We supply machine builders with handling equipment that they fit into their own machines. We need a small six-axis industrial robot arm that loads and unloads parts beside a machine tool, 800 a year.

1. Payload 7 kg; reach 883 mm from the waist axis to the tool face.
2. Least travel and speed: waist ±150° at 180°/s; shoulder 110° forward to 75° back at 240°/s; elbow 50° down to 145° up at 330°/s; forearm roll ±160° at 270°/s; wrist bend ±100° at 270°/s; tool roll ±320° at 300°/s.
3. Return to a taught point within ±0.05 mm.
4. Mass no more than 65 kg.
5. It bolts upright to existing plates: four M12 bolts, 168 mm apart fore and aft and 270 mm across, with two 8 mm dowels on the bolt lines, 67 mm ahead of the middle on the right and 67 mm behind it on the left.
6. With the arm facing forward, nothing stands more than 170 mm to either side of its middle plane. The base and its sockets end within 320 mm behind the waist axis.
7. Grippers fit by six M5 screws on a 44 mm circle, a 5 mm pin on that circle and a 10 mm centre spigot.
8. It runs from our cabinet: 220 V single phase, 2.93 kVA, six servo drives. The cabinet's two cables end in MIL-DTL-5015 28-21 and MIL-DTL-26482 shell 14 plugs.
9. IP65; it works in coolant splash and oil mist.
10. It holds its load when power is cut, and keeps its joint positions through a year switched off.
11. A joint that runs away meets a stop before anything breaks.
12. Cables and parts that wear can be changed, and every joint set back to zero, at the customer's site with hand tools.
13. Threaded points along the arm for the gripper's hoses.

The maker has a general machine shop with sheet metal, welding, painting and assembly, and buys castings, forgings, mouldings, extrusions, rubber parts, gears, electronics and catalogue drives from regular suppliers.

**Design reasoning**

**What 7 kg at 883 mm asks of each joint**

I split the reach into 50 mm of shoulder offset, a 350 mm upper arm, 366 mm from elbow to wrist centre (364 along, 38 up) and 117 mm to the tool face: 50 + 350 + 366 + 117 = 883 mm.

The worst holding case is the arm stretched level. The load alone loads the elbow with 7 × 9.81 × 0.481 = 33 N m; with forearm and wrist I estimate 53 N m. At the shoulder, about 17.1 kg hangs beyond the elbow, so 53 + 17.1 × 9.81 × 0.35 + about 20 for the upper arm = 132 N m. With the wrist bent square, forearm roll and wrist bend each carry 7 × 9.81 × 0.117 = 8 N m, plus about 1 for the wrist itself.

The waist lifts nothing, but it must swing an estimated 10 kg m².

**Where the motors can go**

The 170 mm side limit and the 320 mm rear limit settle most of the layout.

| Choice | Taken | Rejected, and why |
|---|---|---|
| Reducers | strain wave, each with its own crossed roller bearing | planetary: 3 arcmin of play is 0.8 mm at 883 mm |
| Waist motor | upright in the base, beside the axis, with a belt | behind the base: an 80 mm frame pushes the sockets from 285 to 365 mm; on the axis: blocks the cables |
| Shoulder motor | on the axis, inside the upper arm's root | outside the cheek: 96 + 121 = 217 mm to the side |
| Elbow motor | across the arm, below the fork, with a belt | in line with its reducer: 230 mm to the side |
| Wrist bend motor | across the forearm, with a belt | in line: 173 mm to the side |
| Cables | inside, through the joints | outside loops: snag, and stand in the coolant |
| Links | cored aluminium castings | iron: 2.7 times the mass; motors and reducers alone take 23 kg of the 65 |

The tool roll motor is 95 mm long and fits in line inside the wrist.

**Gearing, joint by joint**

| Joint | Motor | Overall ratio | Speed, °/s | Motor rpm | Holding need / continuous rating, N m |
|---|---|---|---|---|---|
| Waist, J1 | 750 W | 120 | 220.8 | 4,420 | 0 / 137 |
| Shoulder, J2 | 750 W | 101 | 270 | 4,550 | 132 / 137 |
| Elbow, J3 | 400 W | 96 | 375 | 6,000 | 53 / 63 |
| Forearm roll, J4 | 150 W | 100 | 308 | 5,130 | 9 / 18 |
| Wrist bend, J5 | 150 W | 103.5 | 300 | 5,180 | 9 / 18 |
| Tool roll, J6 | 100 W | 80 | 342 | 4,560 | 0 with a centred load / 7.8 |

The shoulder's motor rides on the arm that it turns, which makes its 100:1 unit 101:1. The motors turn at 6,000 rpm at most, so the elbow uses all its speed. At its rated 3,000 rpm the elbow's motor gives (1.27 × 1.2 × 0.97 − 0.55) × 80 × 0.85 = 63 N m. At the waist, the reducer's 333 N m peak gives 33 rad/s², or full speed in about 0.12 s.

**Forks with a still hole for the cables**

Shoulder, elbow and wrist each sit in a fork. The reducer is on one side; on the other the link's ball bearing turns on a hollow pivot. The elbow reducer has a 29 mm bore, but that shaft spins at 5,000 rpm. The elbow pivot gives the cables a still 48 mm bore. Each reducer alone locates its link: the pivots are 0.2 to 0.3 mm loose in their registers until the bearing has centred them, and are then screwed tight.

Stress doesn't size the links. At the upper arm's waist, counting only an 82 × 97 mm box with 6.5 mm walls, 333 N m gives about 6 MPa. Stiffness and sound casting decide the walls.

**Materials and processes at 800 a year**

| Pieces | Material | Process, and what it asks |
|---|---|---|
| Base, turret, upper arm, elbow housing, forearm, wrist body, connector box | aluminium A356 | sand cast, milled, painted; 2.5 mm stock on machined faces, and draft |
| Six side covers, elbow cap | PC-ABS V0 | injection moulded; 3 mm walls that draw one way |
| Pivots, shoulder hub, J6 motor adapter, driven pulleys | aluminium 7075-T6 | turned, then milled; pivots hard anodised and polished |
| Tool flange | steel C45 | turned, drilled, blackened |
| Motor plates, cable brackets, plug plate | mild steel S235 | laser cut, bent or tapped, zinc plated |
| Bottom plate, deck lid, side hatch | mild steel S235 | laser cut, painted |
| Cable tubes | acetal | turned |
| Gaskets; stop pad | foam; NBR | die cut |
| Waist stop block; its cushions; buffers | wear steel; TPU; TPU | laser cut and milled; milled; moulded |

Sand cores make the closed rooms inside the links, which a die casting die couldn't release.

**Keeping coolant out**

Each cover lies on 3 mm foam, and steel sleeves under its screws stop the squeeze at 2 mm. Lip seals close the turning gaps at J1 and J4 and on the pivots' side of J2, J3 and J5; on the reducers' side the sealed units do it. Those at J1 and J4 run on ground stainless sleeves, the others on the pivots' anodised journals. The J6 unit's output is bought sealed; two O-rings, a plug and the motor's oil seal close the rest. The reducers of J2, J5 and J6 and the slim lip seals of J2 to J5 are made to order.

**Stopping a runaway waist**

At 220.8°/s the stretched arm holds ½ × 10 × 3.85² = 74 J. A pin in the turret meets a steel block at 175° each way. The block slides in a curved pocket of the base against a polyurethane cushion, which I estimate takes 89 J in a quarter of its length. The motor's rotor, the pulleys and the gear's input, taken as plain cylinders, add about 45 J, which makes 119 J, over the 89; a motor that still drives adds more. So the waist needs a larger cushion, and a stop from full speed is still to be tested. Buffers cushion the shoulder's forward end and both ends of the elbow and the wrist bend. The wrist's two sit on the root of its fork and meet the rim of the nose at 122° each way; without them the nose would strike the fork's bare edge at about 128°. A load centred at the tool face brings them ½ × 0.1 × 5.24² = 1.4 J, to which motor and gear add, so this stop too is still to be tested at full speed. With the load, the elbow brings its buffers about ½ × 2 × 6.54² = 43 J, and the shoulder's forward end gets up to ½ × 8 × 4.71² = 89 J. By the measure of the waist's cushion, 89 J for 27 cm³, a buffer of 1.9 cm³ takes only about 6 J.

The forearm roll and the tool roll need mechanical stops just past ±160° and ±320° (the second, for 640° in all, with a loose dog that is pushed round), and the shoulder's rear end needs a buffer. The shoulder's forward end and both ends of the elbow need larger ones. All of these have still to be worked out.

**Cables that twist, coil and wear**

Through the waist the leads lie loose, so each twists by itself: 174° in 270 mm is 644° a metre, against the 670 that the encoder cables bear. At elbow and wrist they lie in coils that open and close. Acetal tubes keep them off the fast hollow shafts of J1 and J4.

The harness parts at plugs behind the connector box and under an elbow cover, so belts come off over plugs and nothing is unsoldered on site. At peak, a contact of the power socket carries 14.4 A of the 22 it may; the smaller plugs inside are to be tested at that peak.

**Building and serving it**

Assembly runs from the base upward. The waist reducer, motor and stop go in first, and the turret closes the stop's pocket. The upper arm drops between the cheeks; hub and reducer enter from one side, motor and pivot from the other. Elbow, forearm and wrist follow. The harness is threaded and tied as each joint is built, before its pivot closes. Output dowels are pressed into the links on the bench and slide into the reducers, so no press force crosses a reducer bearing.

Elbow, forearm roll and wrist bend are braked through their belts, so what they carry falls when one comes off. Forearm and wrist must first hang straight down, with the upper arm 40° forward and the elbow 50° down, or be propped. The waist belt means lifting 55 kg, so the arm needs threads for lifting eyes above its centre of mass, and a stand, open below, to bolt it to. Can your customers provide a hoist?

**Check against the brief**

| Need | Verdict |
|---|---|
| 1 Payload and reach | 883 mm met; 7 kg to be tested: with its centre at the tool face the shoulder is within its rating, but by only 4% on estimated masses |
| 2 Travel and speed | met: ±174, −125/+85, −60/+165, ±180, ±120, ±360°, at the speeds above, which the motors' top speed allows; full speed with the load is to be tested; the shoulder's forward end needs the elbow raised; the stops still to come will cut the ±180 and ±360° of the two rolls, but not below the ±160 and ±320° asked for |
| 3 ±0.05 mm | to be tested |
| 4 Mass | met, 55 kg |
| 5, 7 Bolts, tool face | met: four 14 mm holes for M12 bolts at 168 × 270 mm, 8 mm dowels 67 mm ahead on the right and behind on the left; six M5 and a 5 mm pin on 44 mm, round a 10 mm H7 bore |
| 6 Room | met: 153 mm to the side (feet), 285 mm behind |
| 8 Cabinet | plugs met; motors total 2,300 W rated; peaks to be tested |
| 9 IP65 | to be tested; so are the PC-ABS covers in the coolants and oils used, which can crack them: if they do, the covers need another plastic |
| 10 Holding | met on ratings: the shoulder brake gives 3.2 × 101 = 323 N m against 132; the elbow's, through its belt, 1.5 × 96 = 144 against 53 |
| 10 Positions kept | met: 7.2 Ah / 0.6 mA = 12,000 h, 16 months |
| 11 Stops | missed: forearm roll and tool roll have software limits only; the shoulder's rear end has no cushion, and those of its forward end, of the elbow and of the waist are too small; the stops of waist and wrist bend at full speed are to be tested |
| 12 Service | partly met: harness and other belts with hand tools, but the waist belt needs the arm off its bolts, and so a hoist; the lip seals of J1 and J4 need the joint taken apart, to be tested on site; zero marks on every joint, accuracy to be tested |
| 13 Hose points | met: M4 pairs on turret, upper arm, elbow and forearm; the forearm's leaves the hoses 287 mm to the tool face, where the elbow's alone would leave 408; none on the wrist, whose bend would draw the hoses into its fork |

Four weak spots stay open.

- The shoulder has 4% in hand at full stretch. A load centred 100 mm beyond the tool face needs about 139 N m, over its rating. How far out will your grippers hold it? Past about 70 mm the shoulder needs a larger reducer.
- The waist's encoder cables also have only 4% in hand. Their life in twisting is to be tested; if it is too short, the waist's range must come in toward the ±150° asked for, which is 556° a metre.
- The cable loops at elbow and forearm bend on an estimated 18 to 19 mm radius, so the harnesses are wearing parts. How long they last has to be shown by a bending test before release, and the loops widened if that is too short.
- The forearm loop must be tied at 345 mm: shorter it bends too tightly, longer it gets pinched. The harness needs marks that show where to tie it.

None of the changes still called for above (the stops of the two rolls, the shoulder's rear buffer, the larger buffers of shoulder and elbow, the waist's larger cushion, the harness's tie marks, and the threads for lifting eyes) is in the model that follows yet. All of them, and the stand, hold up its release.

design.py (build123d, millimetres) builds the pieces and their assembly, and ends with product, the parts list, where each made piece names the folder of its shop programs. Its other words: bodies: what moves as one, the first standing still; joins: how the copies of a body hold; joints: a tree, each at 0 in the pose drawn; stops: copies that meet at the end of a range; couples: gears, screws, belts and cables; order: each copy with the way it comes from, and how far; show: about six seconds of the product at work; stands: false if it is held, hung or bolted down; mounted: what a wall, door or bench holds; yearly: how many are made in a year; spec: the ratings, loads, sizes and flows of such a product; drives: what moves each axis; tools: tool points with their payload; harnesses: wires and cables with their ends, holds and runs, cut to length; tolerances: datums, sizes and fits that matter, by piece. Part 1 of 4:

FILE: design.py
"""Six-axis industrial robot arm, 7 kg payload, 883 mm reach. It points toward -x; drives lie on its +y side, cables on its -y side."""

import functools
import math
from bisect import bisect
from collections import namedtuple
from dataclasses import make_dataclass
from itertools import accumulate, pairwise

from build123d import *


# ---------------------------------------------------------------- axes
SHOULDER_HEIGHT, SHOULDER_OFFSET = 464.5, 50
UPPER_ARM, ELBOW_OFFSET, FOREARM, WRIST = 350, 38, 364, 117
SHOULDER = Vector(-SHOULDER_OFFSET, 0, SHOULDER_HEIGHT)  # origin of turret and upper arm
ELBOW = SHOULDER + Vector(0, 0, UPPER_ARM)  # origin of the elbow housing
WRIST_CENTRE = ELBOW + Vector(-FOREARM, 0, ELBOW_OFFSET)  # origin of forearm and wrist body

STOCK = 2.5  # left on a casting's machined faces
DRAFT = math.tan(math.radians(1.2))  # the links' castings part on y = 0
BLEND, BOSS_BLEND, ARCH_BLEND, NECK_BLEND, ROOT_BLEND, PRONG_BLEND = 3, 2, 12, 7, 5, 8
FOAM, GASKET, LAND = 3, 2, 7  # a gasket as cut and as squeezed, and the width of the rim that it lies on
COVER_WALL, COVER_SEAT = 3, 3
CROWN_BLEND, CAP_BLEND, EAR_BLEND, SCALLOP_BLEND = 3, 2, COVER_WALL / 2, 1  # inside corners: under the crowns of covers and cap, beside the screws' ears, and round the screws' heads
GATE_RELIEF = (14, 1.2)  # length and depth of the hollow in a gasket's edge that clears the stub of its cover's gate
SLEEVES = {4: (4.4, 5.6), 5: (5.4, 6.8)}  # bore and outside of the steel sleeves that take the cover screws' load and set the squeeze

# ---------------------------------------------------------------- outer shapes
# An outline is a list of circles (x, z, radius), anticlockwise, joined by their tangents; a negative radius is a hollow.
BELL = [(153, -6), (152, 59), (149, 114), (143, 169), (135, 210), (124, 245), (111, 277), (108.4, 283)]  # radius, height
BASE_TOP, BASE_FLAT, BASE_WALL, BASE_DECK = 277, 112, 9, 19
FOOT_LENGTH, FOOT_REACH, FOOT_HEIGHT, FOOT_CORNER = 206, 153, 21, 18
NECK_FACE, NECK_HALF, NECK_LOW, NECK_HIGH, NECK_WALL = 168, 72, 40, 226, 15
NECK_FLANK = [(NECK_HALF - 8, NECK_LOW + 8, 8), (NECK_HALF - 7, NECK_HIGH - 15, 7), (NECK_HALF - 9, NECK_HIGH + 0.2, -8), (NECK_HALF - 21, NECK_HIGH - 4, 4)]
NECK = [(0, NECK_LOW + 58.5, 60), *NECK_FLANK, (0, NECK_HIGH - 58.7, 60), *[(-y, z, r) for y, z, r in NECK_FLANK[::-1]]]
LUG_FACE, LUG_HEIGHT = -148, 187
BOX_WIDTH, BOX_HEIGHT, BOX_LENGTH, BOX_FLANGE = 94, 152, 93, 21
BOX_FLUTES = [(35.5, 64.5), (27, 71.5)]  # inner corners of the two steps along each edge
BOX_ROOM, BOX_END = (80, 138, 22), 10
BOX_CENTRE, BOX_SCREW = (-19, 131), (41, 70)
POWER_INLET, SIGNAL_INLET = (-9, 5), (17, -37)
SIDE_HATCH, SIDE_HATCH_HEIGHT, SIDE_HATCH_SCREW, SIDE_HATCH_RECESS = (130, 160, 11), 120, (57, 72), 2  # on the +y flat: the way to the cells, and to try the J1 belt's tension
SIDE_OPENING = (110, 140, 20)
RATING_PLATE, RATING_HEIGHT, RATING_RIVET = (88, 73, 0.8), 128, (36, 31)

RING_RADIUS, RING_LOW, RING_HIGH, DECK = 111, 278 - SHOULDER_HEIGHT, 308.5 - SHOULDER_HEIGHT, 346 - SHOULDER_HEIGHT
DECK_FRONT, ZERO_PAD, ZERO_PAD_HEIGHT = -28, 115, 296 - SHOULDER_HEIGHT
CHEEK_IN, CHEEK_OUT = 51, 96
CHEEK_INSIDE = [(0, 0, 95), (-80, -120, -48), (-3, -132, 28), (118, -134, 26), (53, -95, 96), (113, -70, 32), (-192, -174, 353)]
SHOULDER_RIM = [(0, 0, 94), (-72, -125, -48), (8, -127, 28), (90, -129, 26), (40, -70, 96), (107, -66, 30), (-200, -170, 353)]
SHOULDER_FLAT = [(-1, 0, 72), (-65, -110, -48), (6, -98, 16), (93, -97, 17), (96, -94, 18), (98, -90, 16), (-235, -161, 353)]
SHOULDER_SCREWS = [(-41, 78), (116, -27), (103, -143), (-3, -143), (-84, -26)]
SHOULDER_POCKET = [(-20, 81, 7), (-34, 106, 7), (-84, 72, 7), (-41, 77.5, 7)]  # the wide scallop round the top screw

ROOT_RADIUS, ROOT_HALF, ARM_WALL = 93, 48, 6.5
ROOT_BOSS = [(78, 38), (74, 30), (0, 30)]  # radius, distance from the middle: the boss in the root that carries the J2 bearing's seat and shoulder all round
# height; front: x, half width of its ridge; side: from x, half width, to x; back: half width of its ridge, x
TRUNK = [(-34, -66, 20, -56, 38, 52, 14, 76), (-6, -80, 18, -64, 41, 66, 14, 96), (18, -87, 16, -66, 43, 72, 14, 104), (48, -86, 13, -64, 43, 68, 15, 108),
         (72, -76, 13, -54, 42, 62, 17, 109), (102, -57, 15, -38, 41, 59, 19, 108), (132, -38, 21, -23, 46, 62, 21, 106), (149, -30, 26, -15, 56, 68, 22, 105),
         (159, -26, 28, -4, 74, 74, 23, 104), (174, -22, 31, -5, 84, 82, 24, 103), (200, -18, 35, -6, 87, 86, 26, 101), (238, -17, 42, -6, 87, 87, 30, 97), (280, -12, 46, -4, 87, 80, 34, 86)]
PRONG_IN, PRONG_OUT = 59, 97
ELBOW_RIM = [(0, 0, 69), (-222, -170, -210), (11, -170, 22), (60, -162, 30), (-208, -120, 300)]
ELBOW_FLAT = [(-3, 5, 48), (-385, -245, -404), (40, -147, 28), (44, -148, 27), (-330, -135, 401)]
ELBOW_SCREWS = [(-61.5, 16), (49, 40.5), (82, -66), (77, -177), (0, -180), (-28, -74)]
J3_LEAN, BARREL_DROP = 16, 146  # the J3 motor lies below and behind the elbow
J3_MOTOR = (BARREL_DROP * math.sin(math.radians(J3_LEAN)), UPPER_ARM - BARREL_DROP * math.cos(math.radians(J3_LEAN)))
BARREL, BARREL_CORNER, BARREL_WALL = 80, 15, 5.5  # the motor's barrel in the fork's root; the motor clears the cored wall by 3.3, and by 1.8 when its belt is slack
BUFFER_SEAT = Plane((-57, 0, 121)).rotated((0, -69, 0))
REAR_BOSS, REAR_BOSSES = [(0, -7, 7.5), (0, 7, 7.5)], [(112, 187), (112, 1)]

NECK_RADIUS, ELBOW_FRONT, ELBOW_BACK, ELBOW_HALF, ELBOW_DRUM, ELBOW_WALL = 54, -101, 41, 56.5, 55, 5.5
# x, bottom, top, half width, fullness
ELBOW_ROWS = [(-106, -16, 92, 54, 2), (-100, -16.5, 92, 54, 2), (-84, -31, 92, 54, 2.1), (-55, -48, 91, 53, 2.3), (-20, -58, 89, 51, 2.6), (8, -60, 84, 48, 2.8), (41, -58, 72, 42, 3), (46, -57, 69.5, 41, 3)]
CAP_PROFILE = [(-6, 75), (14, 66), (28, 55), (44, 30), (53, 4), (57, -20), (53, -38), (41, -50), (20, -56), (-6, -61)]  # x from its rim, z
CAP_SCREWS, CAP_GATE = [(-27, 48), (27, 48), (-27, -37), (27, -37)], Vector(0, ELBOW_ROWS[-2][1])
ELBOW_BUFFER, ELBOW_BOSS, ELBOW_TOP = -49, -4, 93

FOREARM_BACK, FORK_IN, FORK_OUT, FORK_ROOT, FOREARM_WALL = FOREARM + ELBOW_FRONT - 1, 38, 57, 80, 5
FOREARM_ROWS = [(-3, 56, 94, 4.3), (60, 57, 94, 4.3), (129, 56.5, 87, 4), (183, 56, 79, 3.2), (221, 55, 68.5, 2.6), (236, 54.5, 62, 2.3), (246, 54.2, 57.5, 2.1), (256, 54, 54.3, 2), (267, 54, 54, 2)]  # x, half height, half width, fullness
FOREARM_TIP = 56
FOREARM_BOSS, FOREARM_TOP = 170, 62  # boss for the user's fittings, behind the place where the upper arm's buffer meets the forearm
FOREARM_RIM = [(-3, 0, 54), (60, 1045, 1100), (192, 0, 47), (213, 0, 33), (192, 0, 47), (60, -1045, 1100)]
FOREARM_FLAT = [(-2, 10, 35), (70, 672, 700), (182, 10, 29), (207, 10, 18), (182, 10, 29), (70, -652, 700)]
FORK_EDGE = [(111, -447, 500), (53, -1945.9, 2000), (-3.3, -2.7, 56), (-56.7, 5.5, 2)]  # the upper half of a side face, as far back as its edge is sharp
FOREARM_SCREWS = [(-51, 0), (25, 48.5), (129, 47), (209, 36), (209, -36), (129, -47), (25, -48.5)]

WRIST_RADIUS, WRIST_HALF, WRIST_FACE, SNOUT_RADIUS = 50, 35.5, -68, 39

# Zero marks: slots in both links of a joint, which a key lines up; at J3 the key's pin goes into a hole of the prong.
MARK_WIDTH, MARK_DEPTH, MARK_LENGTH, J1_MARK_WIDTH = 2, 1.2, 8, 3
MARK_PAD, MARK_PAD_FACE = (10, 10, 2), NECK_RADIUS + 1.2  # on each side of the J4 seam

Cover = make_dataclass("Cover", ["rim", "flat", "screws", "skirt", "height", "pockets"], eq=False)
SHOULDER_COVER = Cover(SHOULDER_RIM, SHOULDER_FLAT, SHOULDER_SCREWS, 8, 39, {SHOULDER_SCREWS[0]: SHOULDER_POCKET})
ELBOW_COVER = Cover(ELBOW_RIM, ELBOW_FLAT, ELBOW_SCREWS, 12, 31, {})
FOREARM_COVER = Cover(FOREARM_RIM, FOREARM_FLAT, FOREARM_SCREWS, 4, 23, {})

# ---------------------------------------------------------------- bought drive units
# Strain wave units: z = 0 is the flange's face on the input side, and the output looks up.
# Those of J2 (keyed input), J5 (short) and J6 (closed nose) are built to order on catalogue gear sets; all have h7 pilots and a pin hole in the output
Reducer = namedtuple("Reducer", "ratio flange thick circle count screw body depth out_z proud out_d out_circle out_count out_screw bore shaft in_z in_d in_circle in_screw pin")
REDUCER_1 = Reducer(100, 147, 11, 132, 12, 5, 115, 32.5, 25, 3, 97, 72, 12, 5, 36, 44, -39.5, 54, 45, 4, 4)
REDUCER_2 = REDUCER_1._replace(out_circle=86, bore=0, shaft=32)
REDUCER_3 = Reducer(80, 115, 9, 102, 12, 4, 90, 27.5, 21, 3, 76, 57, 12, 4, 29, 35, -33.5, 42, 35.5, 3, 4)
REDUCER_4 = Reducer(50, 95, 8, 84, 12, 3, 74, 25.5, 19, 3, 62, 46, 8, 4, 21, 26, -31.5, 34, 27.5, 3, 4)
REDUCER_5 = Reducer(80, 84, 7, 74, 12, 3, 64, 8, 20, 5, 54, 40, 12, 3, 19, 24, -14, 32, 25.5, 3, 3)
BOLT_START = 15  # no flange screw lies on a centre line
DOWELS, DOWEL_PROUD, DOWEL_PLAY = {3: 8, 4: 10}, 3.5, 0.1  # diameter and length of the pins that clock each output: tight in the link, sliding in the output
PIN_OVER, PIN_GRIP = 0.01, 0.02  # an m6 pin is over its size, and its seat in aluminium is reamed under it
NOSE_D, NOSE_LENGTH, NOSE_FLANGE, NOSE_CIRCLE, NOSE_PILOT, NOSE_SPIGOT = 58, 33, 7, 68, 59, 2.5  # the black nose is the J6 reducer
NOSE_OUTPUT, NOSE_OUT_Z, NOSE_OUT_CIRCLE, NOSE_RECESS, NOSE_BACK, NOSE_CUP, NOSE_SEAM = 40, 38, 27, 36, 1.5, 18, 20
NOSE_HUB, NOSE_PLUG, NOSE_PIN = 13, 8, 4  # the tip of its wave generator, the plug over that one's screw, and the tool flange's dowel
ADAPTER_D, ADAPTER_THICK, ADAPTER_CIRCLE, ADAPTER_RING = 54, 10, 47, 33
TOOL_D, TOOL_THICK, TOOL_CIRCLE, TOOL_BORE, TOOL_PIN = 56, 13, 44, 10, 5
HUB_D, HUB_FACE, HUB_CIRCLE, HUB_BORE, HUB_PIN = 112, 46, 100, 50, (-51.5, 0)
# The wave generators of J2 and J6 have a web, which a screw draws against the end of the motor's shaft: it takes their thrust both ways (210 N and 33 N).
J2_WEB, J6_WEB = 8, 2.5

# Servo motors with the usual 40, 60 and 80 frame faces: z = 0 is the flange's face, and the shaft looks up.
Motor = namedtuple("Motor", "frame diagonal length flange pilot circle screw shaft shaft_length key end_screw")
MOTOR_750 = Motor(80, 104, 121, 8, 70, 90, 6, 19, 35, 6, 6)
MOTOR_400 = Motor(60, 80, 120, 7, 50, 70, 5, 14, 30, 5, 5)
MOTOR_150 = Motor(40, 54, 107, 5, 30, 46, 4, 8, 25, 3, 3)
MOTOR_100 = MOTOR_150._replace(length=95)
Socket = namedtuple("Socket", "plug plane length width")
SOCKETS = {
    MOTOR_750: [Socket("Mini-Fit 2x3", Plane((0, 48, -44), (1, 0, 0), (0, 1, 0)), 17, 13), Socket("Micro-Fit 2x3", Plane((0, 46, -66), (1, 0, 0), (0, 1, 0)), 13, 10)],
    MOTOR_400: [Socket("Mini-Fit 2x3", Plane((0, 10, -124), (1, 0, 0), (0, 0, -1)), 17, 13), Socket("Micro-Fit 2x3", Plane((0, -10, -124), (1, 0, 0), (0, 0, -1)), 13, 10)],
    MOTOR_150: [Socket("Micro-Fit 2x4", Plane((0, 21.5, -60), (1, 0, 0), (0, 1, 0)), 16, 10), Socket("Micro-Fit 2x3", Plane((0, 21.5, -76), (1, 0, 0), (0, 1, 0)), 13, 10)],
    MOTOR_100: [Socket("Micro-Fit 2x4", Plane((0, 21.5, -52), (1, 0, 0), (0, 1, 0)), 16, 10), Socket("Micro-Fit 2x3", Plane((0, 21.5, -62.5), (1, 0, 0), (0, 1, 0)), 13, 10)]}

# Round-tooth (HTD) belts and pulleys.
Teeth = namedtuple("Teeth", "pitch line back depth groove tip")
HTD_5M, HTD_3M = Teeth(5, 0.57, 1.17, 2.16, 3.3, 0.43), Teeth(3, 0.38, 0.85, 1.28, 2.1, 0.2)  # the belts' teeth are 3.05 and 1.8 wide
Belt = namedtuple("Belt", "form width teeth driven driver hub")
PULLEY_RECESS, PULLEY_GAP, PULLEY_FLANGE = 3, 1.5, 1

# A belt-driven joint. seat: the reducer's place in the link that carries it, with x toward the motor; way: 1 where the motor's shaft points as the output does;
# plate, thick, slots: the motor's plate; bracket: x, y and angle of a cable bracket on that plate.
Drive = make_dataclass("Drive", ["reducer", "motor", "belt", "seat", "way", "plate", "thick", "slots", "bracket"], eq=False)
J1 = Drive(REDUCER_1, MOTOR_750, Belt(HTD_5M, 15, 75, 48, 40, 10), Plane((0, 0, 243), (-1, 0, 0), (0, 0, 1)), 1,
           [(32, 32, 10), (28, 52, 10), (-28, 52, 10), (-63, 10, 4), (-63, -10, 4), (-28, -52, 10), (28, -52, 10), (32, -32, 10)], 6, [(28, 52), (-28, 52), (-28, -52), (28, -52)], (-69, 0, 180))
J2_SEAT = Plane((0, 93.5, 0), (1, 0, 0), (0, -1, 0))  # J2 is driven in line: its motor lies in the upper arm's root
J2_MOTOR = Plane((0, HUB_FACE, 0), (1, 0, 0), (0, 1, 0)).rotated((0, -120, 0))
J3 = Drive(REDUCER_3, MOTOR_400, Belt(HTD_5M, 9, 91, 36, 30, 8), Plane((0, 76, UPPER_ARM), (1, 0, 0), (0, -1, 0)).rotated((0, 90 - J3_LEAN, 0)), -1,
           [(38, 0, 8), (24.5, 24.5, 7), (-39.5, 23, 8.5), (-39.5, -23, 8.5), (24.5, -24.5, 7)], 5, [(38, 0), (-39.5, 23), (-39.5, -23)], None)
J4 = Drive(REDUCER_4, MOTOR_150, Belt(HTD_3M, 6, 74, 48, 24, 6.5), Plane((-77.5, 0, ELBOW_OFFSET), (0, 0, -1), (-1, 0, 0)), 1,
           [(16, 16, 5.5), (0, 26.5, 6.5), (-42, 9, 4), (-42, -9, 4), (0, -26.5, 6.5), (16, -16, 5.5)], 4, [(0, 26.5), (0, -26.5)], (-52, 0, 180))
J5 = Drive(REDUCER_5, MOTOR_150, Belt(HTD_3M, 6, 125, 44, 34, 6.5), Plane((0, 52, 0), (1, 0, 0), (0, -1, 0)), -1,
           [(74, -16, 6), (0, 31, 7), (-16, 16, 5.5), (-16, -16, 5.5), (0, -31, 7)], 4, [(0, 31), (0, -31)], (66, -4, 90))
SLOT_TRAVEL = 1.5  # each way, to tension a belt

# Support side of a fork: a hollow pivot, screwed to the fork at y = -seat, in a ball bearing and a lip seal of the link whose face is at y = -face.
Pivot = namedtuple("Pivot", "journal outer width seal hollow register flange thick circle count screw seat face play grip")  # play: off the register, so that the bearing centres the pivot before it is screwed tight; grip: interference of the outer ring
PIVOT_2 = Pivot(120, 136, 8, 6, 114, 138, 160, 5, 150, 8, 5, 62, ROOT_HALF, 0.3, 0.05)
PIVOT_3 = Pivot(60, 78, 10, 6, 48, 80, 100, 4, 92, 6, 4, 67, ELBOW_HALF, 0.2, 0.04)
PIVOT_5 = Pivot(50, 65, 7, 4, 44, 67, 87, 4, 79, 6, 4, 45, WRIST_HALF, 0.2, 0.04)
SEAL_1, SEAL_4 = (140, 160, 10), (85, 97, 5)  # shaft, bore, width; the slim lip seals of J2 to J5 are made to order
# The seals are packed with grease. Those of J1 and J4 run on hardened, ground sleeves, the others on the pivots' journals, which are hard anodised and then plunge polished to Ra 0.4, without lead
WEAR_WALL, WEAR_GRIP, ANODISE = 0.5, 0.08, 0.03
CORD, CORD_CHAMFER, CORD_GROOVE = 1.5, 2.1, (2, 1.15)  # an O-ring under a flange, and the chamfer or groove that squeezes it by a fifth
Tube = namedtuple("Tube", "outer inner flange length")
TUBE_1, TUBE_4, TUBE_FLANGE = Tube(34, 29, 60, 83), Tube(19, 15.5, 39, 61.5), 2

# J1 stop: a steel block lies between two polyurethane cushions (55 Shore D) in a greased, curved pocket of the base, which the turret's underside closes.
# Its tongue stands up into a ring groove of the turret, where a pin meets it at 175 degrees each way. The stretched arm brings 75 J at full speed and load.
# A cushion (27 cm3) takes 89 J in a quarter of its length, rising to 5.8 kN or 550 N m; then it fills the pocket, and the block meets a step of the floor
STOP_RADIUS, STOP_TRACK, STOP_PIN = 95, (12, 6.5), (10, 30)
STOP_WIDTH, STOP_DEPTH, STOP_PLAY, STOP_TONGUE = 20, 18.5, 0.8, (6, 10, 6.5)  # the pocket under the block; the tongue along the groove, across it and upward
STOP_SWEEP, STOP_STROKE, CUSHION_SWEEP = 15, 17, 82  # degrees each way: to the centres of the block's round ends, its travel, and to those of the pocket's ends
CUSHION_WIDTH, CUSHION_THICK, CUSHION_SQUEEZE = 16, 15, 0.4
STOP_ANGLE = 180 - math.degrees(math.asin((STOP_PIN[0] + STOP_TONGUE[0]) / 2 / STOP_RADIUS))

# ---------------------------------------------------------------- small pieces
BRACKET_THICK, BRACKET_FOOT, BRACKET_WIDTH, BRACKET_LEG, BRACKET_HOLES = 3, 17.5, 22, 16, [(-12, -6), (-12, 6)]
BRACKET_LENGTHS = {"Short cable bracket": 28, "Medium cable bracket": 48, "Wrist cable bracket": 58, "Long cable bracket": 135}
TIE_BAR, TIE_WINDOW, TIE_WAIST = 4, (8, 3.5), 13  # from the leg's tip: ties across it go round the bar, ties along it lie in the waist
# Places of the brackets on the castings: the leg stands along z, and the cables lie on its +x side.
J1_EXIT = Plane((66, -66, -123), (0, 0, -1), (0, -1, 0))
J2_FIXED = Plane((104, -72, -72), (1, 0, 0), (0, -1, 0)).rotated((0, -25, 0))
FORK_TIE = Plane((26.5, -56, 178), (1, 0, 0), (0, -1, 0))
J3_FIXED = Plane((34, -82, 262), (-1, 0, 0), (0, -1, 0)).rotated((0, -J3_LEAN, 0))
J5_FIXED, CABLE_TAB = Plane((58, -51, -24), (0, 0, -1), (0, -1, 0)), 10  # a flat tab, which leads the cables into the J5 coil low and along its tangent
J5_MOVING = Plane((0, -14, 13.5), (0, 0, -1), (0, -1, 0))  # on a web of the wrist body over the J6 motor; the leg reaches out through the J5 pivot
# A flat arm on two standoffs of the J4 motor's plate reaches out through the J3 pivot, and carries the inner end of the J3 loop
CABLE_ARM, CABLE_ARM_RISE, CABLE_ARM_WAIST, CABLE_ARM_SLANT = 106, 22, 48, 25  # its slanted tip leads the cables toward a second tie, at its waist in the pivot
ARM_STANDOFF = (7, 10, 8, 6.5)  # across flats, length, stud, depth of the tapped end
# Inline plugs: one housing of each pair snaps by its mounting ears into a window (place, length, width) of a plate
PLUG_SHEET = 2
PLUG_PLATE = [(0, 52, 6), (-21, 38, 4), (-21, -24, 4), (0, -52, 6), (21, -24, 4), (21, 38, 4)]  # across the neck's opening
PLUG_PLATE_SCREWS, PLUG_PLATE_TIE = [(0, 52), (0, -52)], (6, -29)
NECK_WINDOWS = {"main": (30, 39.4, 10), "signals": (12, 31.3, 7.3), "wrist": (-5, 28.3, 7.3)}
PLUG_BRACKET, PLUG_BRACKET_AT = (59, 42, 38), (2, 48)  # foot, width, leg; it lies under the bracket of J3's fixed tie
ELBOW_WINDOWS = {"motors": (14, 28.3, 7.3), "encoders": (29, 31.3, 7.3)}
# A hexagon post carries the cables through the J2 pivot. Its foot, in the upper arm, is given from the face of the J2 motor
Post = namedtuple("Post", "thread stud flats length foot")
POST_2 = Post(5, 7, 8, 110, Plane((48.5, 2.5, -8), (0, -1, 0), (0, 0, -1)))
HATCH, HATCH_RECESS, HATCH_THICK, HATCH_SEAT, HATCH_RIM = (286, 214, 97), 6.5, 3, 11, 16  # the bottom plate; its gasket lies between seat and rim
HATCH_SCREWS = [(136.5, 0), (110, 74), (0, 100.5), (-110, 74), (-136.5, 0), (-110, -74), (0, -100.5), (110, -74)]
FOOT_BOLT, FOOT_DOWEL, FOOT_DOWELS = (84, 135), 8, [(-67, 135), (67, -135)]  # four M12 bolts and two dowels
LID = [(SHOULDER_OFFSET + 11, 0, 48), (SHOULDER_OFFSET - 10, 0, 48), (DECK_FRONT + 6, 26, 5), (DECK_FRONT + 6, -26, 5), (SHOULDER_OFFSET - 10, 0, 48)]
LID_THICK, LID_HOLE, LID_SPACER, LID_SCREWS = 1.5, 84, (4.3, 7), [(SHOULDER_OFFSET + x, y) for x in (-42, 42) for y in (-27, 27)]
CLAMP_HOLES = [(SHOULDER_OFFSET + 18 * (k - 2.5), DECK - 15) for k in range(6)]  # in a rib under the drive cheek, for the fixture
STOP_PAD, STOP_PAD_SCREW, STOP_PAD_SEAT = (62, 14, 4), 19, (68, 20)
BUFFER_PITCH, BUFFER_WIDTH, BUFFER_HEIGHT, BUFFER_SEAT_HEIGHT = 12, 15, 7.5, 2  # the button heads lie 3.3 under the striking face
NECK_OPENING, REBATE = (78, 86, 20, 0, 7), 5  # from the box's centre; width of the gaskets under box and side hatch
NECK_EARTHS, NECK_PLATE = {"earth": (-28, -46), "turret bond": (11, -46), "screen": (26, -46)}, (-9, 6)  # on the neck, inside the box
EARTH_WASHERS = {4: (4.3, 8, 0.5), 5: (5.3, 10, 0.6)}  # DIN 6798
WASHERS = {4: (4.3, 9, 0.8), 5: (5.3, 10, 1), 6: (6.4, 12, 1.6)}  # ISO 7089
TURRET_EARTH = Plane((30, -66, -111), (1, 0, 0), (0, -1, 0))
OUTER_EARTHS = [(44, 208), (-61, 47.5)]  # on the neck's face
Receptacle = namedtuple("Receptacle", "shell length flange pitch thick screw rear at")  # box mount: MIL-DTL-5015 shell 28 and MIL-DTL-26482 shell 14
POWER_RECEPTACLE, SIGNAL_RECEPTACLE = Receptacle(44.4, 23, 50.8, 39.7, 3, 8, 41, POWER_INLET), Receptacle(22.2, 17, 28.6, 23, 2.4, 8, 20, SIGNAL_INLET)
RECEPTACLE_GASKET, RECEPTACLE_GAP, RECEPTACLE_REAR = 0.8, 0.65, 14  # the gasket as bought and as squeezed; from the flange to the solder cups
BOARD_SIZE, BOARD_CENTRE, BOARD_SCREW, BOARD_STANDOFF = (82, 80, 1.6), (0, 8), (35, 27), 12  # on the side hatch's inner face
HATCH_BRACKET = (-5, -53)
CELL_ROWS, CELL_PEGS = (-19, 11, 29), (23.24, -6)  # AA cell holders on the board
# Grease ports of J1 and J4. The reducers are closed units, so these only serve the leak test
BASE_PLUGS = [Plane((LUG_FACE, 0, LUG_HEIGHT), (0, 1, 0), (-1, 0, 0)), Plane((25, BASE_FLAT, 249), (1, 0, 0), (0, 1, 0))]
ELBOW_PLUGS = [Plane((-71.5, -52.5, ELBOW_OFFSET), (1, 0, 0), (0, -1, 0)), Plane((-71.5, 0, 91))]
PLUG_COLLAR, PLUG_RING, PLUG_THREAD = 2.5, 1, 8


# ================================================================ shaping
def side(y, x=0, z=0):
    """The upright plane at y, whose own x and y are the robot's x and z."""
    return Plane((x, y, z), x_dir=(1, 0, 0), z_dir=(0, -1, 0))


def across(x, y=0, z=0):
    """The plane across the arm at x, whose own x and y are the robot's y and z."""
    return Plane((x, y, z), x_dir=(0, 1, 0), z_dir=(1, 0, 0))


def level(z, x=0, y=0):
    return Plane((x, y, z))


def circle(diameter, count, start=0):
    """The points of a bolt circle."""
    return [(diameter / 2 * math.cos(a), diameter / 2 * math.sin(a)) for a in (math.radians(start + 360 * k / count) for k in range(count))]


def corners(dx, dy):
    return [(dx, dy), (-dx, dy), (-dx, -dy), (dx, -dy)]


def oblong(width, height, radius, x=0, y=0):
    """A rectangle with round corners, as an outline."""
    return [(x + u, y + v, radius) for u, v in corners(width / 2 - radius, height / 2 - radius)]


def overturned(circles):
    """An outline as it looks from behind."""
    return [(x, -y, r) for x, y, r in circles[::-1]]


def outline(circles, grow=0.0):
    """The closed wire round a list of circles, grown outward."""
    circles = [(x, y, r + grow) for x, y, r in circles]
    if len(circles) == 1:
        return Wire.make_circle(circles[0][2], level(0, *circles[0][:2]))
    pairs = list(zip(circles, circles[1:] + circles[:1]))
    normals = [math.atan2(b[1] - a[1], b[0] - a[0]) - math.acos((a[2] - b[2]) / math.dist(a[:2], b[:2])) for a, b in pairs]
    edges = []
    for k, (a, b) in enumerate(pairs):
        sweep = (normals[k] - normals[k - 1]) % math.copysign(math.tau, a[2])
        arc = [(a[0] + a[2] * math.cos(t), a[1] + a[2] * math.sin(t)) for t in (normals[k - 1], normals[k - 1] + sweep / 2, normals[k])]
        edges += [Edge.make_three_point_arc(*arc), Edge.make_line(arc[2], (b[0] + b[2] * math.cos(normals[k]), b[1] + b[2] * math.sin(normals[k])))]
    return Wire(edges)


def curved_slot(radius, width, start, end):
    """A face along an arc, with round ends whose centres lie at two angles."""
    def point(angle, out, along=0):
        return Vector(radius + out * width / 2, along * width / 2).rotate(Axis.Z, angle)

    middle = (start + end) / 2
    points = [point(start, 1), point(middle, 1), point(end, 1), point(end, 0, 1), point(end, -1), point(middle, -1), point(start, -1), point(start, 0, -1), point(start, 1)]
    return Face(Wire([Edge.make_three_point_arc(*points[k:k + 3]) for k in range(0, 8, 2)]))


def prism(plane, circles, height, grow=0.0):
    return Solid.extrude(plane * Face(outline(circles, grow)), plane.z_dir * height)


def tapered(plane, circles, *stations):
    """An outline lofted through stations (height over the plane, growth)."""
    return Solid.make_loft([plane.offset(h) * outline(circles, grow) for h, grow in stations], ruled=True)


def drafted(circles, half, grow=0.0, x=0, z=0):
    """A block from y = -half to half, with draft both ways from the parting."""
    return tapered(side(0, x, z), circles, (-half, grow), (0, grow + half * DRAFT), (half, grow))


def slab(plane, points, height):
    return Solid.extrude(plane * Face(Wire.make_polygon(points)), plane.z_dir * height)


def spun(plane, profile, blend=0):
    """A profile (radius, height) revolved about the plane's normal, with its corners blended or sharp."""
    section = Face(Wire.make_polygon([(r, 0, h) for r, h in profile]))
    if blend:
        section = section.fillet_2d(blend, [corner for corner in section.vertices() if corner.X > 0])
    return plane * Solid.revolve(section, 360, Axis.Z)


def rod(plane, diameter, low, high, at=(0, 0)):
    return plane * Solid.make_cylinder(diameter / 2, high - low, level(low, *at))


def even(rows, count):
    """Rows at even steps, on curves that pass through the given ones and never overshoot them."""
    steps = [math.hypot(b[0] - a[0], max(abs(v - u) for u, v in zip(a[1:], b[1:]))) for a, b in zip(rows, rows[1:])]
    rates = [[(v - u) / h for u, v in zip(a, b)] for a, b, h in zip(rows, rows[1:], steps)]
    slopes = [rates[0], *([2 * p * q / (p + q) if p * q > 0 else 0 for p, q in zip(a, b)] for a, b in zip(rates, rates[1:])), rates[-1]]
    out = []
    for i in range(count):
        s, k = i * sum(steps) / (count - 1), 0
        while k < len(steps) - 1 and s > steps[k]:
            s, k = s - steps[k], k + 1
        t, h = s / steps[k], steps[k]
        out.append([(1 + 2 * t) * (1 - t) ** 2 * a + t * (1 - t) ** 2 * h * p + t * t * (3 - 2 * t) * b + t * t * (t - 1) * h * q for a, b, p, q in zip(rows[k], rows[k + 1], slopes[k], slopes[k + 1])])
    return out


def oval(x, low, high, half, fullness):
    """A section across the arm, from an ellipse (fullness 2) toward a square; both halves lean in from the parting."""
    middle, reach, lean, edges = (low + high) / 2, (high - low) / 2, DRAFT * half * min(fullness - 2, 1), []
    for way in (1, -1):
        turns = [k * math.pi / 400 for k in range(401)]
        rise = [math.sin(t) ** (2 / fullness) if 0 < k < 400 else 0 for k, t in enumerate(turns)]
        fine = [Vector(x, way * half * r, middle + (reach - lean * r) * math.copysign(abs(math.cos(t)) ** (2 / fullness), math.cos(t))) for t, r in zip(turns, rise)]
        run = [0, *accumulate((b - a).length for a, b in zip(fine, fine[1:]))]
        spots = [(bisect(run, s := run[-1] * k / 12) - 1, s) for k in range(1, 12)]
        points = [fine[0], *(fine[i] + (fine[i + 1] - fine[i]) * ((s - run[i]) / (run[i + 1] - run[i])) for i, s in spots), fine[-1]]
        ends = [Vector(0, out * way * half, -lean).normalized() * (run[-1] / 12) for out in (1, -1)]
        edges.append(Edge.make_spline(points, ends, parameters=list(range(13)), scale=False))
    return Wire(edges)


def ridged(z, front, front_ridge, side_from, half, side_to, back_ridge, back):
    """A level section of the upper arm: a crisp ridge in front and behind, and soft shoulders to the sides."""
    right = [(front, -front_ridge, 4), (side_from, -half, 16), (side_to, -half, 16), (back, -back_ridge, 6)]
    points = [(Vector(x, y, z), blend) for x, y, blend in right + [(x, -y, blend) for x, y, blend in right[::-1]]]
    bends = [[p + (points[j % 8][0] - p) * (blend / math.hypot((points[j % 8][0] - p).length, 1.5 * blend)) for j in (k - 1, k, k + 1)] for k, (p, blend) in enumerate(points)]
    crests = {3: [(back + DRAFT * back_ridge, 0, z)], 7: [(front - DRAFT * front_ridge, 0, z)]}  # on the parting
    return Wire([edge for k, bend in enumerate(bends) for edge in (Edge.make_bezier(*bend), *(Edge.make_line(a, b) for a, b in pairwise([bend[2], *crests.get(k, []), bends[(k + 1) % 8][0]])))])


def flowing(section, rows, count=24):
    return Solid.make_loft([section(*row) for row in even(rows, count)])


def mirrored(shape):
    return shape.mirror(Plane.XZ)


def flipped(plane):
    return Plane(plane.origin, plane.x_dir, -plane.z_dir)


def moved(plane, x=0, y=0, z=0, turn=0):
    """A plane shifted along its own axes, and turned about its normal."""
    return Plane(plane.location * Pos(x, y, z) * Rot(0, 0, turn))


def block(x0, x1, y0, y1, z0, z1):
    return Solid.make_box(x1 - x0, y1 - y0, z1 - z0, level(z0, x0, y0))


def pitch_radius(form, teeth):
    return teeth * form.pitch / math.tau


def centres(belt):
    """The distance between a belt's pulleys."""
    free, step = belt.form.pitch * (belt.teeth - (belt.driven + belt.driver) / 2), pitch_radius(belt.form, belt.driven - belt.driver)
    return (free + math.sqrt(free ** 2 - 8 * step ** 2)) / 4


def belt_plane(drive):
    return drive.seat.offset(drive.reducer.in_z + PULLEY_RECESS - drive.belt.width / 2 - 1)


def motor_plane(drive):
    """The motor's face, with z along its shaft and x away from the reducer."""
    plane = moved(belt_plane(drive), centres(drive.belt))
    return (plane if drive.way > 0 else flipped(plane)).offset(-(drive.thick + PULLEY_GAP + drive.belt.hub + PULLEY_FLANGE + drive.belt.width / 2 + 1))


def plate_seat(drive):
    """The face of the posts that carry a motor's plate, looking out of the metal."""
    return flipped(motor_plane(drive).offset(drive.thick)) if drive.way > 0 else motor_plane(drive)


# ================================================================ machined features
# Each lies on a plane whose normal points toward the tool; depths run into the metal.
Facing = namedtuple("Facing", "name plane length width ring", defaults=[0])  # ring: only a band so wide round the edge has metal
Rim = namedtuple("Rim", "name plane circles beyond", defaults=[3])  # a cover's seat, faced along its outline
Bore = namedtuple("Bore", "name plane diameter depth cored lead above", defaults=[0, 4])  # cored: its diameter before; lead: chamfer at its mouth
Spigot = namedtuple("Spigot", "name plane diameter depth outer")
BackFace = namedtuple("BackFace", "name plane diameter depth hole")  # cut from behind with a disc that enters by the hole
Recess = namedtuple("Recess", "name plane circles depth band")
Slot = namedtuple("Slot", "name plane length width depth")
Track = namedtuple("Track", "name plane diameter width depth sweep", defaults=[0])  # a ring groove, or so many degrees of one on each side of x
Break = namedtuple("Break", "name plane circles way", defaults=[1])  # a chamfer on the edge round an outline, or (way -1) on a pocket's mouth
Holes = namedtuple("Holes", "name plane points diameter depth kind sunk", defaults=["drilled", False])  # drilled, tapped, fine (pitch 1), reamed or spot (a flat floor); sunk: the mouth's edge is broken
PITCH = {3: 0.5, 4: 0.7, 5: 0.8, 6: 1, 8: 1.25}
CLEAR = {3: 3.4, 4: 4.5, 5: 5.5, 6: 6.6}
LEAD, DISC_WIDTH = 0.6, 5
EDGE_BREAK = 0.4  # on the cut edges of the castings that a hand meets


def thread_pitch(holes):
    return 1 if holes.kind == "fine" else PITCH[holes.diameter]


def removed(cut):
    """The solids that a feature takes away."""
    plane = cut.plane
    if isinstance(cut, Facing):
        return [slab(plane, corners(cut.length / 2, cut.width / 2), 8)]
    if isinstance(cut, Rim):
        return [prism(plane, cut.circles, 8, cut.beyond)]
    if isinstance(cut, Recess):
        return [prism(plane.offset(-cut.depth), cut.circles, cut.depth + 1)]
    if isinstance(cut, Slot):
        return [prism(plane.offset(-cut.depth), [(0, 0, cut.width / 2), (cut.length, 0, cut.width / 2)], cut.depth + 3)]
    if isinstance(cut, Break):
        low, high = -EDGE_BREAK - 1, 0.2 if cut.way > 0 else 1.5
        cone = tapered(plane, cut.circles, (low, cut.way), (high, -cut.way * (EDGE_BREAK + high)))
        return [prism(plane.offset(low), cut.circles, high - low, 1.2) - cone if cut.way > 0 else cone]
    r = cut.diameter / 2
    if isinstance(cut, Bore):
        mouth = [(r, -cut.lead), (r + cut.lead + 0.1, 0.1), (r, 0.1)] if cut.lead else []
        return [spun(plane, [(0, -cut.depth), (r, -cut.depth), *mouth, (r, cut.above), (0, cut.above)])]
    if isinstance(cut, Spigot):
        return [spun(plane, [(0, 0), (r - 1, 0), (r, -1), (r, -cut.depth), (cut.outer / 2, -cut.depth), (cut.outer / 2, 6), (0, 6)])]
    if isinstance(cut, Track) and cut.sweep:
        return [Solid.extrude(plane.offset(-cut.depth) * curved_slot(r, cut.width, -cut.sweep, cut.sweep), plane.z_dir * 2 * cut.depth)]
    if isinstance(cut, Track):
        return [spun(plane, [(r + u, v) for u, v in corners(cut.width / 2, cut.depth)])]
    if isinstance(cut, BackFace):
        return [rod(plane, cut.diameter, -cut.depth - DISC_WIDTH, -cut.depth)]
    mouth = [(r, -EDGE_BREAK), (r + EDGE_BREAK + 0.5, 0.5)] if cut.sunk else [(r, 0.5)]
    if cut.kind in ("tapped", "fine"):  # drilled two pitches past the thread
        core, floor = r - thread_pitch(cut) / 2, -cut.depth - 2 * thread_pitch(cut)
        profile = [(0, floor - 0.36 * core), (core, floor), (core, -cut.depth), (r, -cut.depth), *mouth, (0, 0.5)]
    elif cut.kind == "spot":
        profile = [(0, -cut.depth), (r, -cut.depth), (r, 12), (0, 12)]
    else:
        profile = [(0, -cut.depth - 0.36 * r), (r, -cut.depth), *mouth, (0, 0.5)]
    return [spun(moved(plane, *point), profile) for point in cut.points]


def machine(cuts):
    """Cuts features into the part that is being built."""
    for group in ([cut for cut in cuts if not isinstance(cut, Holes)], [cut for cut in cuts if isinstance(cut, Holes)]):
        if group:
            add([solid for cut in group for solid in removed(cut)], mode=Mode.SUBTRACT, clean=False)


def reducer_seat(name, plane, reducer, wall, above, lead=LEAD):
    """The face, bore and threads that take a reducer's flange."""
    return [Bore(f"{name} flange seat", plane.offset(above), reducer.flange + 1, above, reducer.body - 2 * STOCK),
            Bore(f"{name} reducer bore", plane, reducer.body, wall + 1, reducer.body - 2 * STOCK, lead),
            Holes(f"{name} flange threads", plane, circle(reducer.circle, reducer.count, BOLT_START), reducer.screw, min(wall + 4, 3 * reducer.screw + 1), "tapped")]


def output_pin(reducer, way=1):
    """The pin of a reducer's output, between two of its screws; way is -1 from the link's side."""
    return circle(reducer.out_circle, 1, way * 180 / reducer.out_count)[0]


def output_seat(name, face, drive, recess, wall, hole):
    """The recess that centres a link on a reducer's output, the holes for its screws and pin, and the hole in its middle."""
    reducer, plane = drive.reducer, Plane(face.origin, drive.seat.x_dir, face.z_dir)
    return [Bore(f"{name} output recess", plane, reducer.out_d, recess, hole - 2 * STOCK, LEAD),
            Bore(f"{name} centre hole", plane.offset(-recess), hole, wall + 4, hole - 2 * STOCK, 0, 1),
            Holes(f"{name} output screws", plane.offset(-recess), circle(reducer.out_circle, reducer.out_count), CLEAR[reducer.out_screw], wall + 1),
            Holes(f"{name} output pin", plane.offset(-recess), [output_pin(reducer, -1)], reducer.pin - PIN_GRIP, wall + 2, "reamed")]


def sleeve_seat(seal):
    return seal[0] - 2 * WEAR_WALL + WEAR_GRIP


def zero_mark(name, plane):
    return Slot(f"{name} zero mark", plane, MARK_LENGTH, MARK_WIDTH, MARK_DEPTH)


def neck_break(plane):
    """The edge on either side of the J4 seam, round the zero mark's pad."""
    pad = [plane.to_local_coords(plane.origin + (0, 1 - MARK_PAD_FACE, way * plane.z_dir.X * (MARK_PAD[1] / 2 + 1))) for way in (1, -1)]
    return Break("J4 seam edge", plane, [(0, 0, NECK_RADIUS), *((corner.X, corner.Y, 1) for corner in pad)])


def grown(circles, grow):
    return [(x, y, r + grow) for x, y, r in circles]


def pivot_seat(name, pivot, wall, above, z=0):
    plane = side(-pivot.seat, 0, z)
    return [Bore(f"{name} pivot seat", plane.offset(above), pivot.flange + 1, above, pivot.register - 2 * STOCK),
            Bore(f"{name} pivot bore", plane, pivot.register, wall + 1, pivot.register - 2 * STOCK, CORD_CHAMFER - pivot.play / 2),
            Holes(f"{name} pivot threads", plane, circle(pivot.circle, pivot.count), pivot.screw, wall + 3, "tapped")]


def bearing_shoulder(pivot):
    return pivot.outer - 4


def bearing_seat(name, pivot):
    plane, depth = side(-pivot.face), pivot.seal + 0.5 + pivot.width
    return [Bore(f"{name} bearing seat", plane, pivot.outer - pivot.grip, depth, bearing_shoulder(pivot) - 4, LEAD),
            Bore(f"{name} bearing shoulder", plane.offset(-depth), bearing_shoulder(pivot), 5, bearing_shoulder(pivot) - 4, 0, 1)]


def bracket_boss(plane, depth):
    return prism(plane.offset(-depth), [(*point, 6.5) for point in BRACKET_HOLES], depth)


def bracket_threads(plane):
    return Holes("cable bracket threads", plane, BRACKET_HOLES, 4, 7.2, "tapped")


def port(plane, diameter, inside, outside=18):
    """A round core that leaves a casting along the plane's normal and ends in its print."""
    return spun(plane, [(0, -inside), (diameter / 2, -inside), (diameter / 2, 0), (diameter / 2 - 0.04 * outside, outside), (0, outside + 0.02 * diameter)])


# ================================================================ skins of the castings, with their machining stock
def bell(wall=0.0):
    curve = [(r - wall * (1 + z / 4000), z) for r, z in BELL]
    with BuildPart() as body:
        with BuildSketch(Plane.YZ):
            with BuildLine():
                Spline(*curve)
                Polyline(curve[-1], (0, curve[-1][1]), (0, curve[0][1]), curve[0])
            make_face()
        revolve(axis=Axis.Z)
        Box(400, 2 * (BASE_FLAT - wall), 800, mode=Mode.INTERSECT)  # the arched side flats
    return body.part


@functools.cache
def base_skin():
    inner, toe = BASE_FLAT - 6, FOOT_LENGTH / 2 - FOOT_CORNER
    plan = [(toe, FOOT_REACH - FOOT_CORNER, FOOT_CORNER), (-toe, FOOT_REACH - FOOT_CORNER, FOOT_CORNER), (-toe - 1, inner - 10, FOOT_CORNER), (toe + 1, inner - 10, FOOT_CORNER)]
    profile = [(inner, -5), (FOOT_REACH + 1, -5), (FOOT_REACH + 1, FOOT_HEIGHT), (BASE_FLAT + 4, FOOT_HEIGHT + 0.8), (BASE_FLAT + 1, FOOT_HEIGHT + 2), (BASE_FLAT - 1, FOOT_HEIGHT + 7), (inner, FOOT_HEIGHT + 7)]
    foot = prism(level(-10), plan, 50) & slab(across(-150), profile, 300)
    with BuildPart() as skin:
        add(bell())
        fillet([edge for edge in skin.edges().filter_by(GeomType.BSPLINE) if abs(abs((edge @ 0.5).Y) - BASE_FLAT) < 0.01], ARCH_BLEND)
        add(prism(across(85), NECK, 95))
        fillet(skin.edges(Select.NEW), NECK_BLEND)
        add(tapered(across(LUG_FACE, 0, LUG_HEIGHT), [(0, 0, 11), (0, 17, 6)], (0, 0), (20, 2)))  # lug of the front plug
        fillet(skin.edges(Select.NEW), BLEND)
        add([foot, mirrored(foot)])
        add(drafted(oblong(2 * NECK_FACE, 2 * BASE_TOP, 1), FOOT_REACH + 1, 0.7), mode=Mode.INTERSECT)
        split(bisect_by=level(-STOCK))
    return skin.part


@functools.cache
def turret_skin():
    centre, out = level(0, SHOULDER_OFFSET), CHEEK_OUT + STOCK
    cheeks = [(out, SHOULDER_RIM, 0), (CHEEK_IN - 4, CHEEK_INSIDE, 0), (0, CHEEK_INSIDE, 1), (4 - CHEEK_IN, CHEEK_INSIDE, 0), (-out, SHOULDER_RIM, 0)]
    ledge = [(DECK_FRONT - 18, RING_HIGH + 21, 16), (DECK_FRONT - 7, DECK + 10, 5), (-90, DECK + 10, 5), (-90, RING_HIGH - 5, 5)]
    flank = slab(across(-100), [(out, RING_HIGH + 0.4), (130, RING_HIGH - 0.6), (130, 0), (out, 0)], 300)
    pad = tapered(side(-100, SHOULDER_OFFSET, ZERO_PAD_HEIGHT), [(-10, 0, 9), (10, 0, 9)], (0, 1), (ZERO_PAD - 100, 0))
    with BuildPart() as skin:
        add(spun(centre, [(0, RING_LOW - 6), (RING_RADIUS, RING_LOW - 6), (RING_RADIUS, RING_HIGH - 1), (RING_RADIUS - 4, DECK + 3), (0, DECK + 3)]))
        add(drafted(oblong(400, -2 * RING_LOW, 1), 112, 1.6), mode=Mode.INTERSECT)
        add(rod(centre, SEAL_1[0] + 2 * STOCK, RING_LOW - 20, RING_LOW) & drafted(oblong(400, 24 - 2 * RING_LOW, 1), 74, 1.8))  # spigot for the lip seal
        add([tapered(side(0), ledge, (-120, 120 * DRAFT), (0, 0), (120, 120 * DRAFT)), flank, mirrored(flank)], mode=Mode.SUBTRACT)
        add(Solid.make_loft([side(y) * outline(circles, grow) for y, circles, grow in cheeks], ruled=True))
        add([pad, mirrored(pad)])  # pads of the zeroing gauge
        add(turret_gap(), mode=Mode.SUBTRACT)
        fillet([edge for edge in skin.edges().filter_by(Axis.X) if abs(edge.center().Z - DECK) < 0.01], 2 * BLEND)
    return skin.part

def turret_gap():
    """The room between the cheeks, down to the deck; the cable cheek is bevelled toward the arm."""
    with BuildPart() as gap:
        add(slab(side(CHEEK_IN), [(-120, DECK), *REAR_SLOPE, (185, DECK - 42), (185, 120), (-120, 120)], 2 * CHEEK_IN))
        add(spun(side(-CHEEK_IN), [(85, -1), (118, -1), (118, 14), (98, 14)]) & slab(side(0), [(0, 0), (90, 110), (-119, 110), (-119, -110), (-90, -110)], 70))
    return gap.part


def barrel(grow, half):
    return prism(side(half, *J3_MOTOR).rotated((0, -J3_LEAN, 0)), oblong(BARREL, BARREL, BARREL_CORNER), 2 * half, grow)


def fork_gap(grow=0.0):
    """The room between the prongs of the upper arm; it narrows to a U, across which the motor's barrel lies."""
    right = [(6, 214, 20), (PRONG_IN - 50, 304, 50), (PRONG_IN - 5, 440, 5)]
    return prism(across(-95), right + [(-y, z, r) for y, z, r in right[::-1]], 220, grow) - barrel(-min(grow, BARREL_WALL), 80)


@functools.cache
def upper_arm_skin():
    edge = [(ROOT_RADIUS + 1, 0), (ROOT_RADIUS, ROOT_HALF - 5), (ROOT_RADIUS - 1.5, ROOT_HALF - 1.5), (ROOT_RADIUS - 7, ROOT_HALF + STOCK), (0, ROOT_HALF + STOCK)]
    with BuildPart() as skin:
        add(flowing(ridged, TRUNK, 30))
        add(spun(side(0).rotated((0, 90, 0)), [(r, -y) for r, y in edge[:0:-1]] + edge))
        fillet(skin.edges(Select.NEW).sort_by(Axis.Y), ROOT_BLEND)
        add(drafted(ELBOW_RIM, PRONG_OUT + STOCK, z=UPPER_ARM))
        fillet(skin.edges(Select.NEW), PRONG_BLEND)
        add(tapered(BUFFER_SEAT, [(-6, 0, 9), (6, 0, 9)], (-22, 2), (0, 0)))
        fillet(skin.edges(Select.NEW), BLEND)
        add(fork_gap(), mode=Mode.SUBTRACT)
        add([tapered(across(x, 0, z), REAR_BOSS, (-20, 1), (STOCK, 0)) for x, z in REAR_BOSSES])
        fillet(skin.edges(Select.NEW), BOSS_BLEND)
    return skin.part


def mark_pad(x, z=0):
    return tapered(side(-MARK_PAD_FACE, x, z), oblong(*MARK_PAD), (-3, 0.3), (0, 0))


@functools.cache
def elbow_skin():
    edge = [(ELBOW_DRUM + 1.2, 0), (ELBOW_DRUM, ELBOW_HALF - 2), (ELBOW_DRUM - 3, ELBOW_HALF + STOCK), (0, ELBOW_HALF + STOCK)]
    with BuildPart() as skin:
        add(flowing(oval, ELBOW_ROWS))
        add(spun(side(0), [(r, -y) for r, y in edge[:0:-1]] + edge))
        add(drafted(oblong(ELBOW_BACK - ELBOW_FRONT, 300, 1, (ELBOW_BACK + ELBOW_FRONT) / 2), 62, 1.8), mode=Mode.INTERSECT)
        add([tapered(level(ELBOW_TOP + 2, -73, y), [(0, 0, 6)], (-16, 0.8), (0, 0)) for y in (-21, 21)])  # bosses for the user's fittings
        add(tapered(level(ELBOW_TOP, ELBOW_BOSS), [(-5, 0, 7), (5, 0, 7)], (-14, 1), (0, 0)))
        add(tapered(level(ELBOW_TOP, ELBOW_BUFFER), [(-6, 0, 8), (6, 0, 8)], (-7, 1), (0, 0)))
        add(mark_pad(ELBOW_FRONT + 3, ELBOW_OFFSET))
    return skin.part


def forearm_body(wall=0.0):
    x, high, half, fullness = FOREARM_ROWS[0]
    tip = [(x - (FOREARM_TIP - wall) * math.sqrt(1 - f * f), (high - wall) * f, half - wall, fullness) for f in (0.1, 0.2, 0.3, 0.4, 0.5, 0.6, 0.7, 0.8, 0.87, 0.93, 0.97, 0.99)]
    rows = tip + [(x, high - wall, half - wall, fullness) for x, high, half, fullness in FOREARM_ROWS]
    return flowing(oval, [(x, -high, high, half, fullness) for x, high, half, fullness in rows], 40)


@functools.cache
def forearm_skin():
    with BuildPart() as skin:
        add(forearm_body())
        add(drafted(oblong(2 * FOREARM_BACK, 200, 1), FORK_OUT + STOCK, 1.8), mode=Mode.INTERSECT)
        add(rod(across(FOREARM_BACK), SEAL_4[0] + 2 * STOCK, -2, 15) & drafted(oblong(2 * FOREARM_BACK + 15, 200, 1), 46, 1.8))  # spigot for the lip seal
        add(forearm_gap(), mode=Mode.SUBTRACT)
        fillet(skin.edges(Select.NEW), BLEND)
        add(mark_pad(FOREARM_BACK - 3))
        add(tapered(level(FOREARM_TOP, FOREARM_BOSS), [(-5, 0, 7), (5, 0, 7)], (-9, 1), (0, 0)))
    return skin.part


def forearm_gap(grow=0.0):
    return prism(level(-80), oblong(FORK_ROOT + 110, 2 * FORK_IN, 9, (FORK_ROOT - 110) / 2), 160, grow)


@functools.cache
def wrist_skin():
    edge = [(WRIST_RADIUS + 0.8, 0), (WRIST_RADIUS, WRIST_HALF - 5), (WRIST_RADIUS - 1.5, WRIST_HALF - 1.5), (WRIST_RADIUS - 6, WRIST_HALF + STOCK), (0, WRIST_HALF + STOCK)]
    with BuildPart() as skin:
        add(spun(across(0), [(0, WRIST_FACE - 5), (SNOUT_RADIUS, WRIST_FACE - 5), (SNOUT_RADIUS, -44), (SNOUT_RADIUS + 1, -36), (SNOUT_RADIUS + 3.5, -28), (SNOUT_RADIUS + 4, -15), (0, -15)]))
        add(drafted(oblong(-2 * WRIST_FACE, 200, 1), WRIST_HALF + STOCK - 1, 1.8), mode=Mode.INTERSECT)
        add(spun(side(0), [(r, -y) for r, y in edge[:0:-1]] + edge))
    return skin.part


# ================================================================ covers
def outward(circles, point):
    """The way from a point to the nearest place on an outline."""
    return (outline(circles).closest_points(Vertex(*point, 0))[0] - Vector(point)).normalized()


def ear(circles, point, radius):
    """The outline of a screw's scallop or boss, which runs out through the rim."""
    far = Vector(point) + outward(circles, point) * 16
    return [(*point, radius), (far.X, far.Y, radius + 4)]


def cover_gate(cover):
    """A side cover is gated underneath, at its rim's lowest place."""
    rim = outline(cover.rim)
    return min((rim @ (k / 400) for k in range(400)), key=lambda point: point.Y)


def scallop(plane, circles, height, flare):
    room = tapered(plane, circles, (0, 0), (height, flare))
    return room.fillet(SCALLOP_BLEND, room.faces().sort_by(Axis(plane.origin, plane.z_dir))[0].edges())


def faired(rows, pitch=8, panels=16):
    """Outlines (height, circles, growth), joined by straight panels that run smoothly into each other."""
    rings = [(level(z) * outline(circles, grow)).edges() for z, circles, grow in rows]
    counts = [round((a.length + b.length) / 2 / pitch + 0.25) for a, b in zip(rings[0], rings[-1])]
    points = [[edge @ ((k + 0.5) / count) for edge, count in zip(ring, counts) for k in range(count)] for ring in rings]
    middles, n = [(a + b) / 2 for a, b in zip(points[0], points[-1])], sum(counts)
    gaps = [(middles[(k + 1) % n] - middles[k]).length for k in range(n)]

    def panel(ring, first, last):
        run = [0, *accumulate(gaps[first:last])]
        ends = [(ring[(k + 1) % n] - ring[k - 1]) * (run[-1] / (gaps[k % n] + gaps[k - 1])) for k in (first, last)]
        return Edge.make_spline((ring + ring)[first:last + 1], ends, parameters=[s / run[-1] for s in run], scale=False)

    return Solid.make_loft([Wire([panel(ring, k * n // panels, (k + 1) * n // panels) for k in range(panels)]) for ring in points], ruled=True)


@functools.cache
def cover_forms(cover):
    """The outside of a side cover and the room in it; its rim lies on z = 0."""
    lean, top = 0.04 * cover.skirt, cover.height
    rows = [(0, cover.rim, 0), (cover.skirt, cover.rim, -lean), (top - 1.6, cover.flat, 1.2), (top - 0.4, cover.flat, 0), (top, cover.flat, -1.8)]
    ears = [cover.pockets.get(point) or ear(cover.rim, point, 5.5) for point in cover.screws]
    with BuildPart() as outside:
        add(Solid.make_loft([level(z) * outline(circles, grow) for z, circles, grow in rows], ruled=True))
        add([scallop(level(COVER_SEAT), e, 40, 1.5) for e in ears], mode=Mode.SUBTRACT)
        add([tapered(level(0), [(*point, SLEEVES[5][1] / 2)], (-1, 0), (COVER_SEAT + 1, 0.15)) for point in cover.screws], mode=Mode.SUBTRACT)
    with BuildPart() as room:
        add(faired([(-1, cover.rim, -COVER_WALL), (cover.skirt - 0.3 * COVER_WALL, cover.rim, -COVER_WALL - lean), (top - COVER_WALL, cover.flat, -2)]))
        fillet(room.edges().filter_by(Plane.XY).filter_by_position(Axis.Z, 0, top), CROWN_BLEND)
        for e in ears:
            add(tapered(level(-2), e, (0, 2.3), (46, 4)), mode=Mode.SUBTRACT)
            fillet(room.edges(Select.NEW).filter_by_position(Axis.Z, -0.9, top), EAR_BLEND)
    return outside.part, room.part


def side_cover(cover, right):
    outside, room = cover_forms(cover)
    with BuildPart() as shell:
        add(outside)
        add(room, mode=Mode.SUBTRACT)
        if right:
            mirror(about=Plane.XZ, mode=Mode.REPLACE)
    return shell.part


def cap_ear(point, radius, flare=2):
    y, z = point
    return [(y, z, radius), (1.7 * y, z + math.copysign(8, z), radius + flare)]


@functools.cache
def cap_forms():
    """The outside of the elbow's rear cap and the room in it; its rim lies on x = 0."""
    _, low, high, half, fullness = ELBOW_ROWS[-2]

    def dome(wall, start):
        flanks = flowing(oval, [(x, low + wall + 0.04 * x, high - wall - 0.04 * x, half - wall - narrow, fullness) for x, narrow in ((start, 0), (20, 3.5), (42, 10), (62, 19))], 6)
        crown = Edge.make_spline([(x, z, 0) for x, z in CAP_PROFILE])
        points = [crown @ (k / 12) + (crown % (k / 12)).cross(Vector(0, 0, wall)) for k in range(13)]
        return flanks & Solid.extrude(side(50) * Face(Wire([Edge.make_spline(points), Edge.make_line(points[-1], points[0])])), (0, -100, 0))

    ears = [cap_ear(point, 4.5, 2.5) for point in CAP_SCREWS]
    with BuildPart() as outside:
        add(dome(0, 0))
        add([scallop(across(COVER_SEAT), e, 60, 1.8) for e in ears], mode=Mode.SUBTRACT)
        add([tapered(across(0), [(*point, SLEEVES[4][1] / 2)], (-1, 0), (COVER_SEAT + 1, 0.15)) for point in CAP_SCREWS], mode=Mode.SUBTRACT)
    with BuildPart() as room:
        add(dome(COVER_WALL, -1))
        fillet(room.faces().filter_by(GeomType.EXTRUSION).edges().filter_by_position(Axis.X, -0.9, 66), CAP_BLEND)
        for e in ears:
            add(tapered(across(-2), e, (0, 2), (66, 4)), mode=Mode.SUBTRACT)
            fillet(room.edges(Select.NEW).filter_by_position(Axis.X, -0.9, 66), EAR_BLEND)
    return outside.part, room.part


def make_left_shoulder_cover():
    return side_cover(SHOULDER_COVER, False)


def make_right_shoulder_cover():
    return side_cover(SHOULDER_COVER, True)


def make_left_elbow_cover():
    return side_cover(ELBOW_COVER, False)
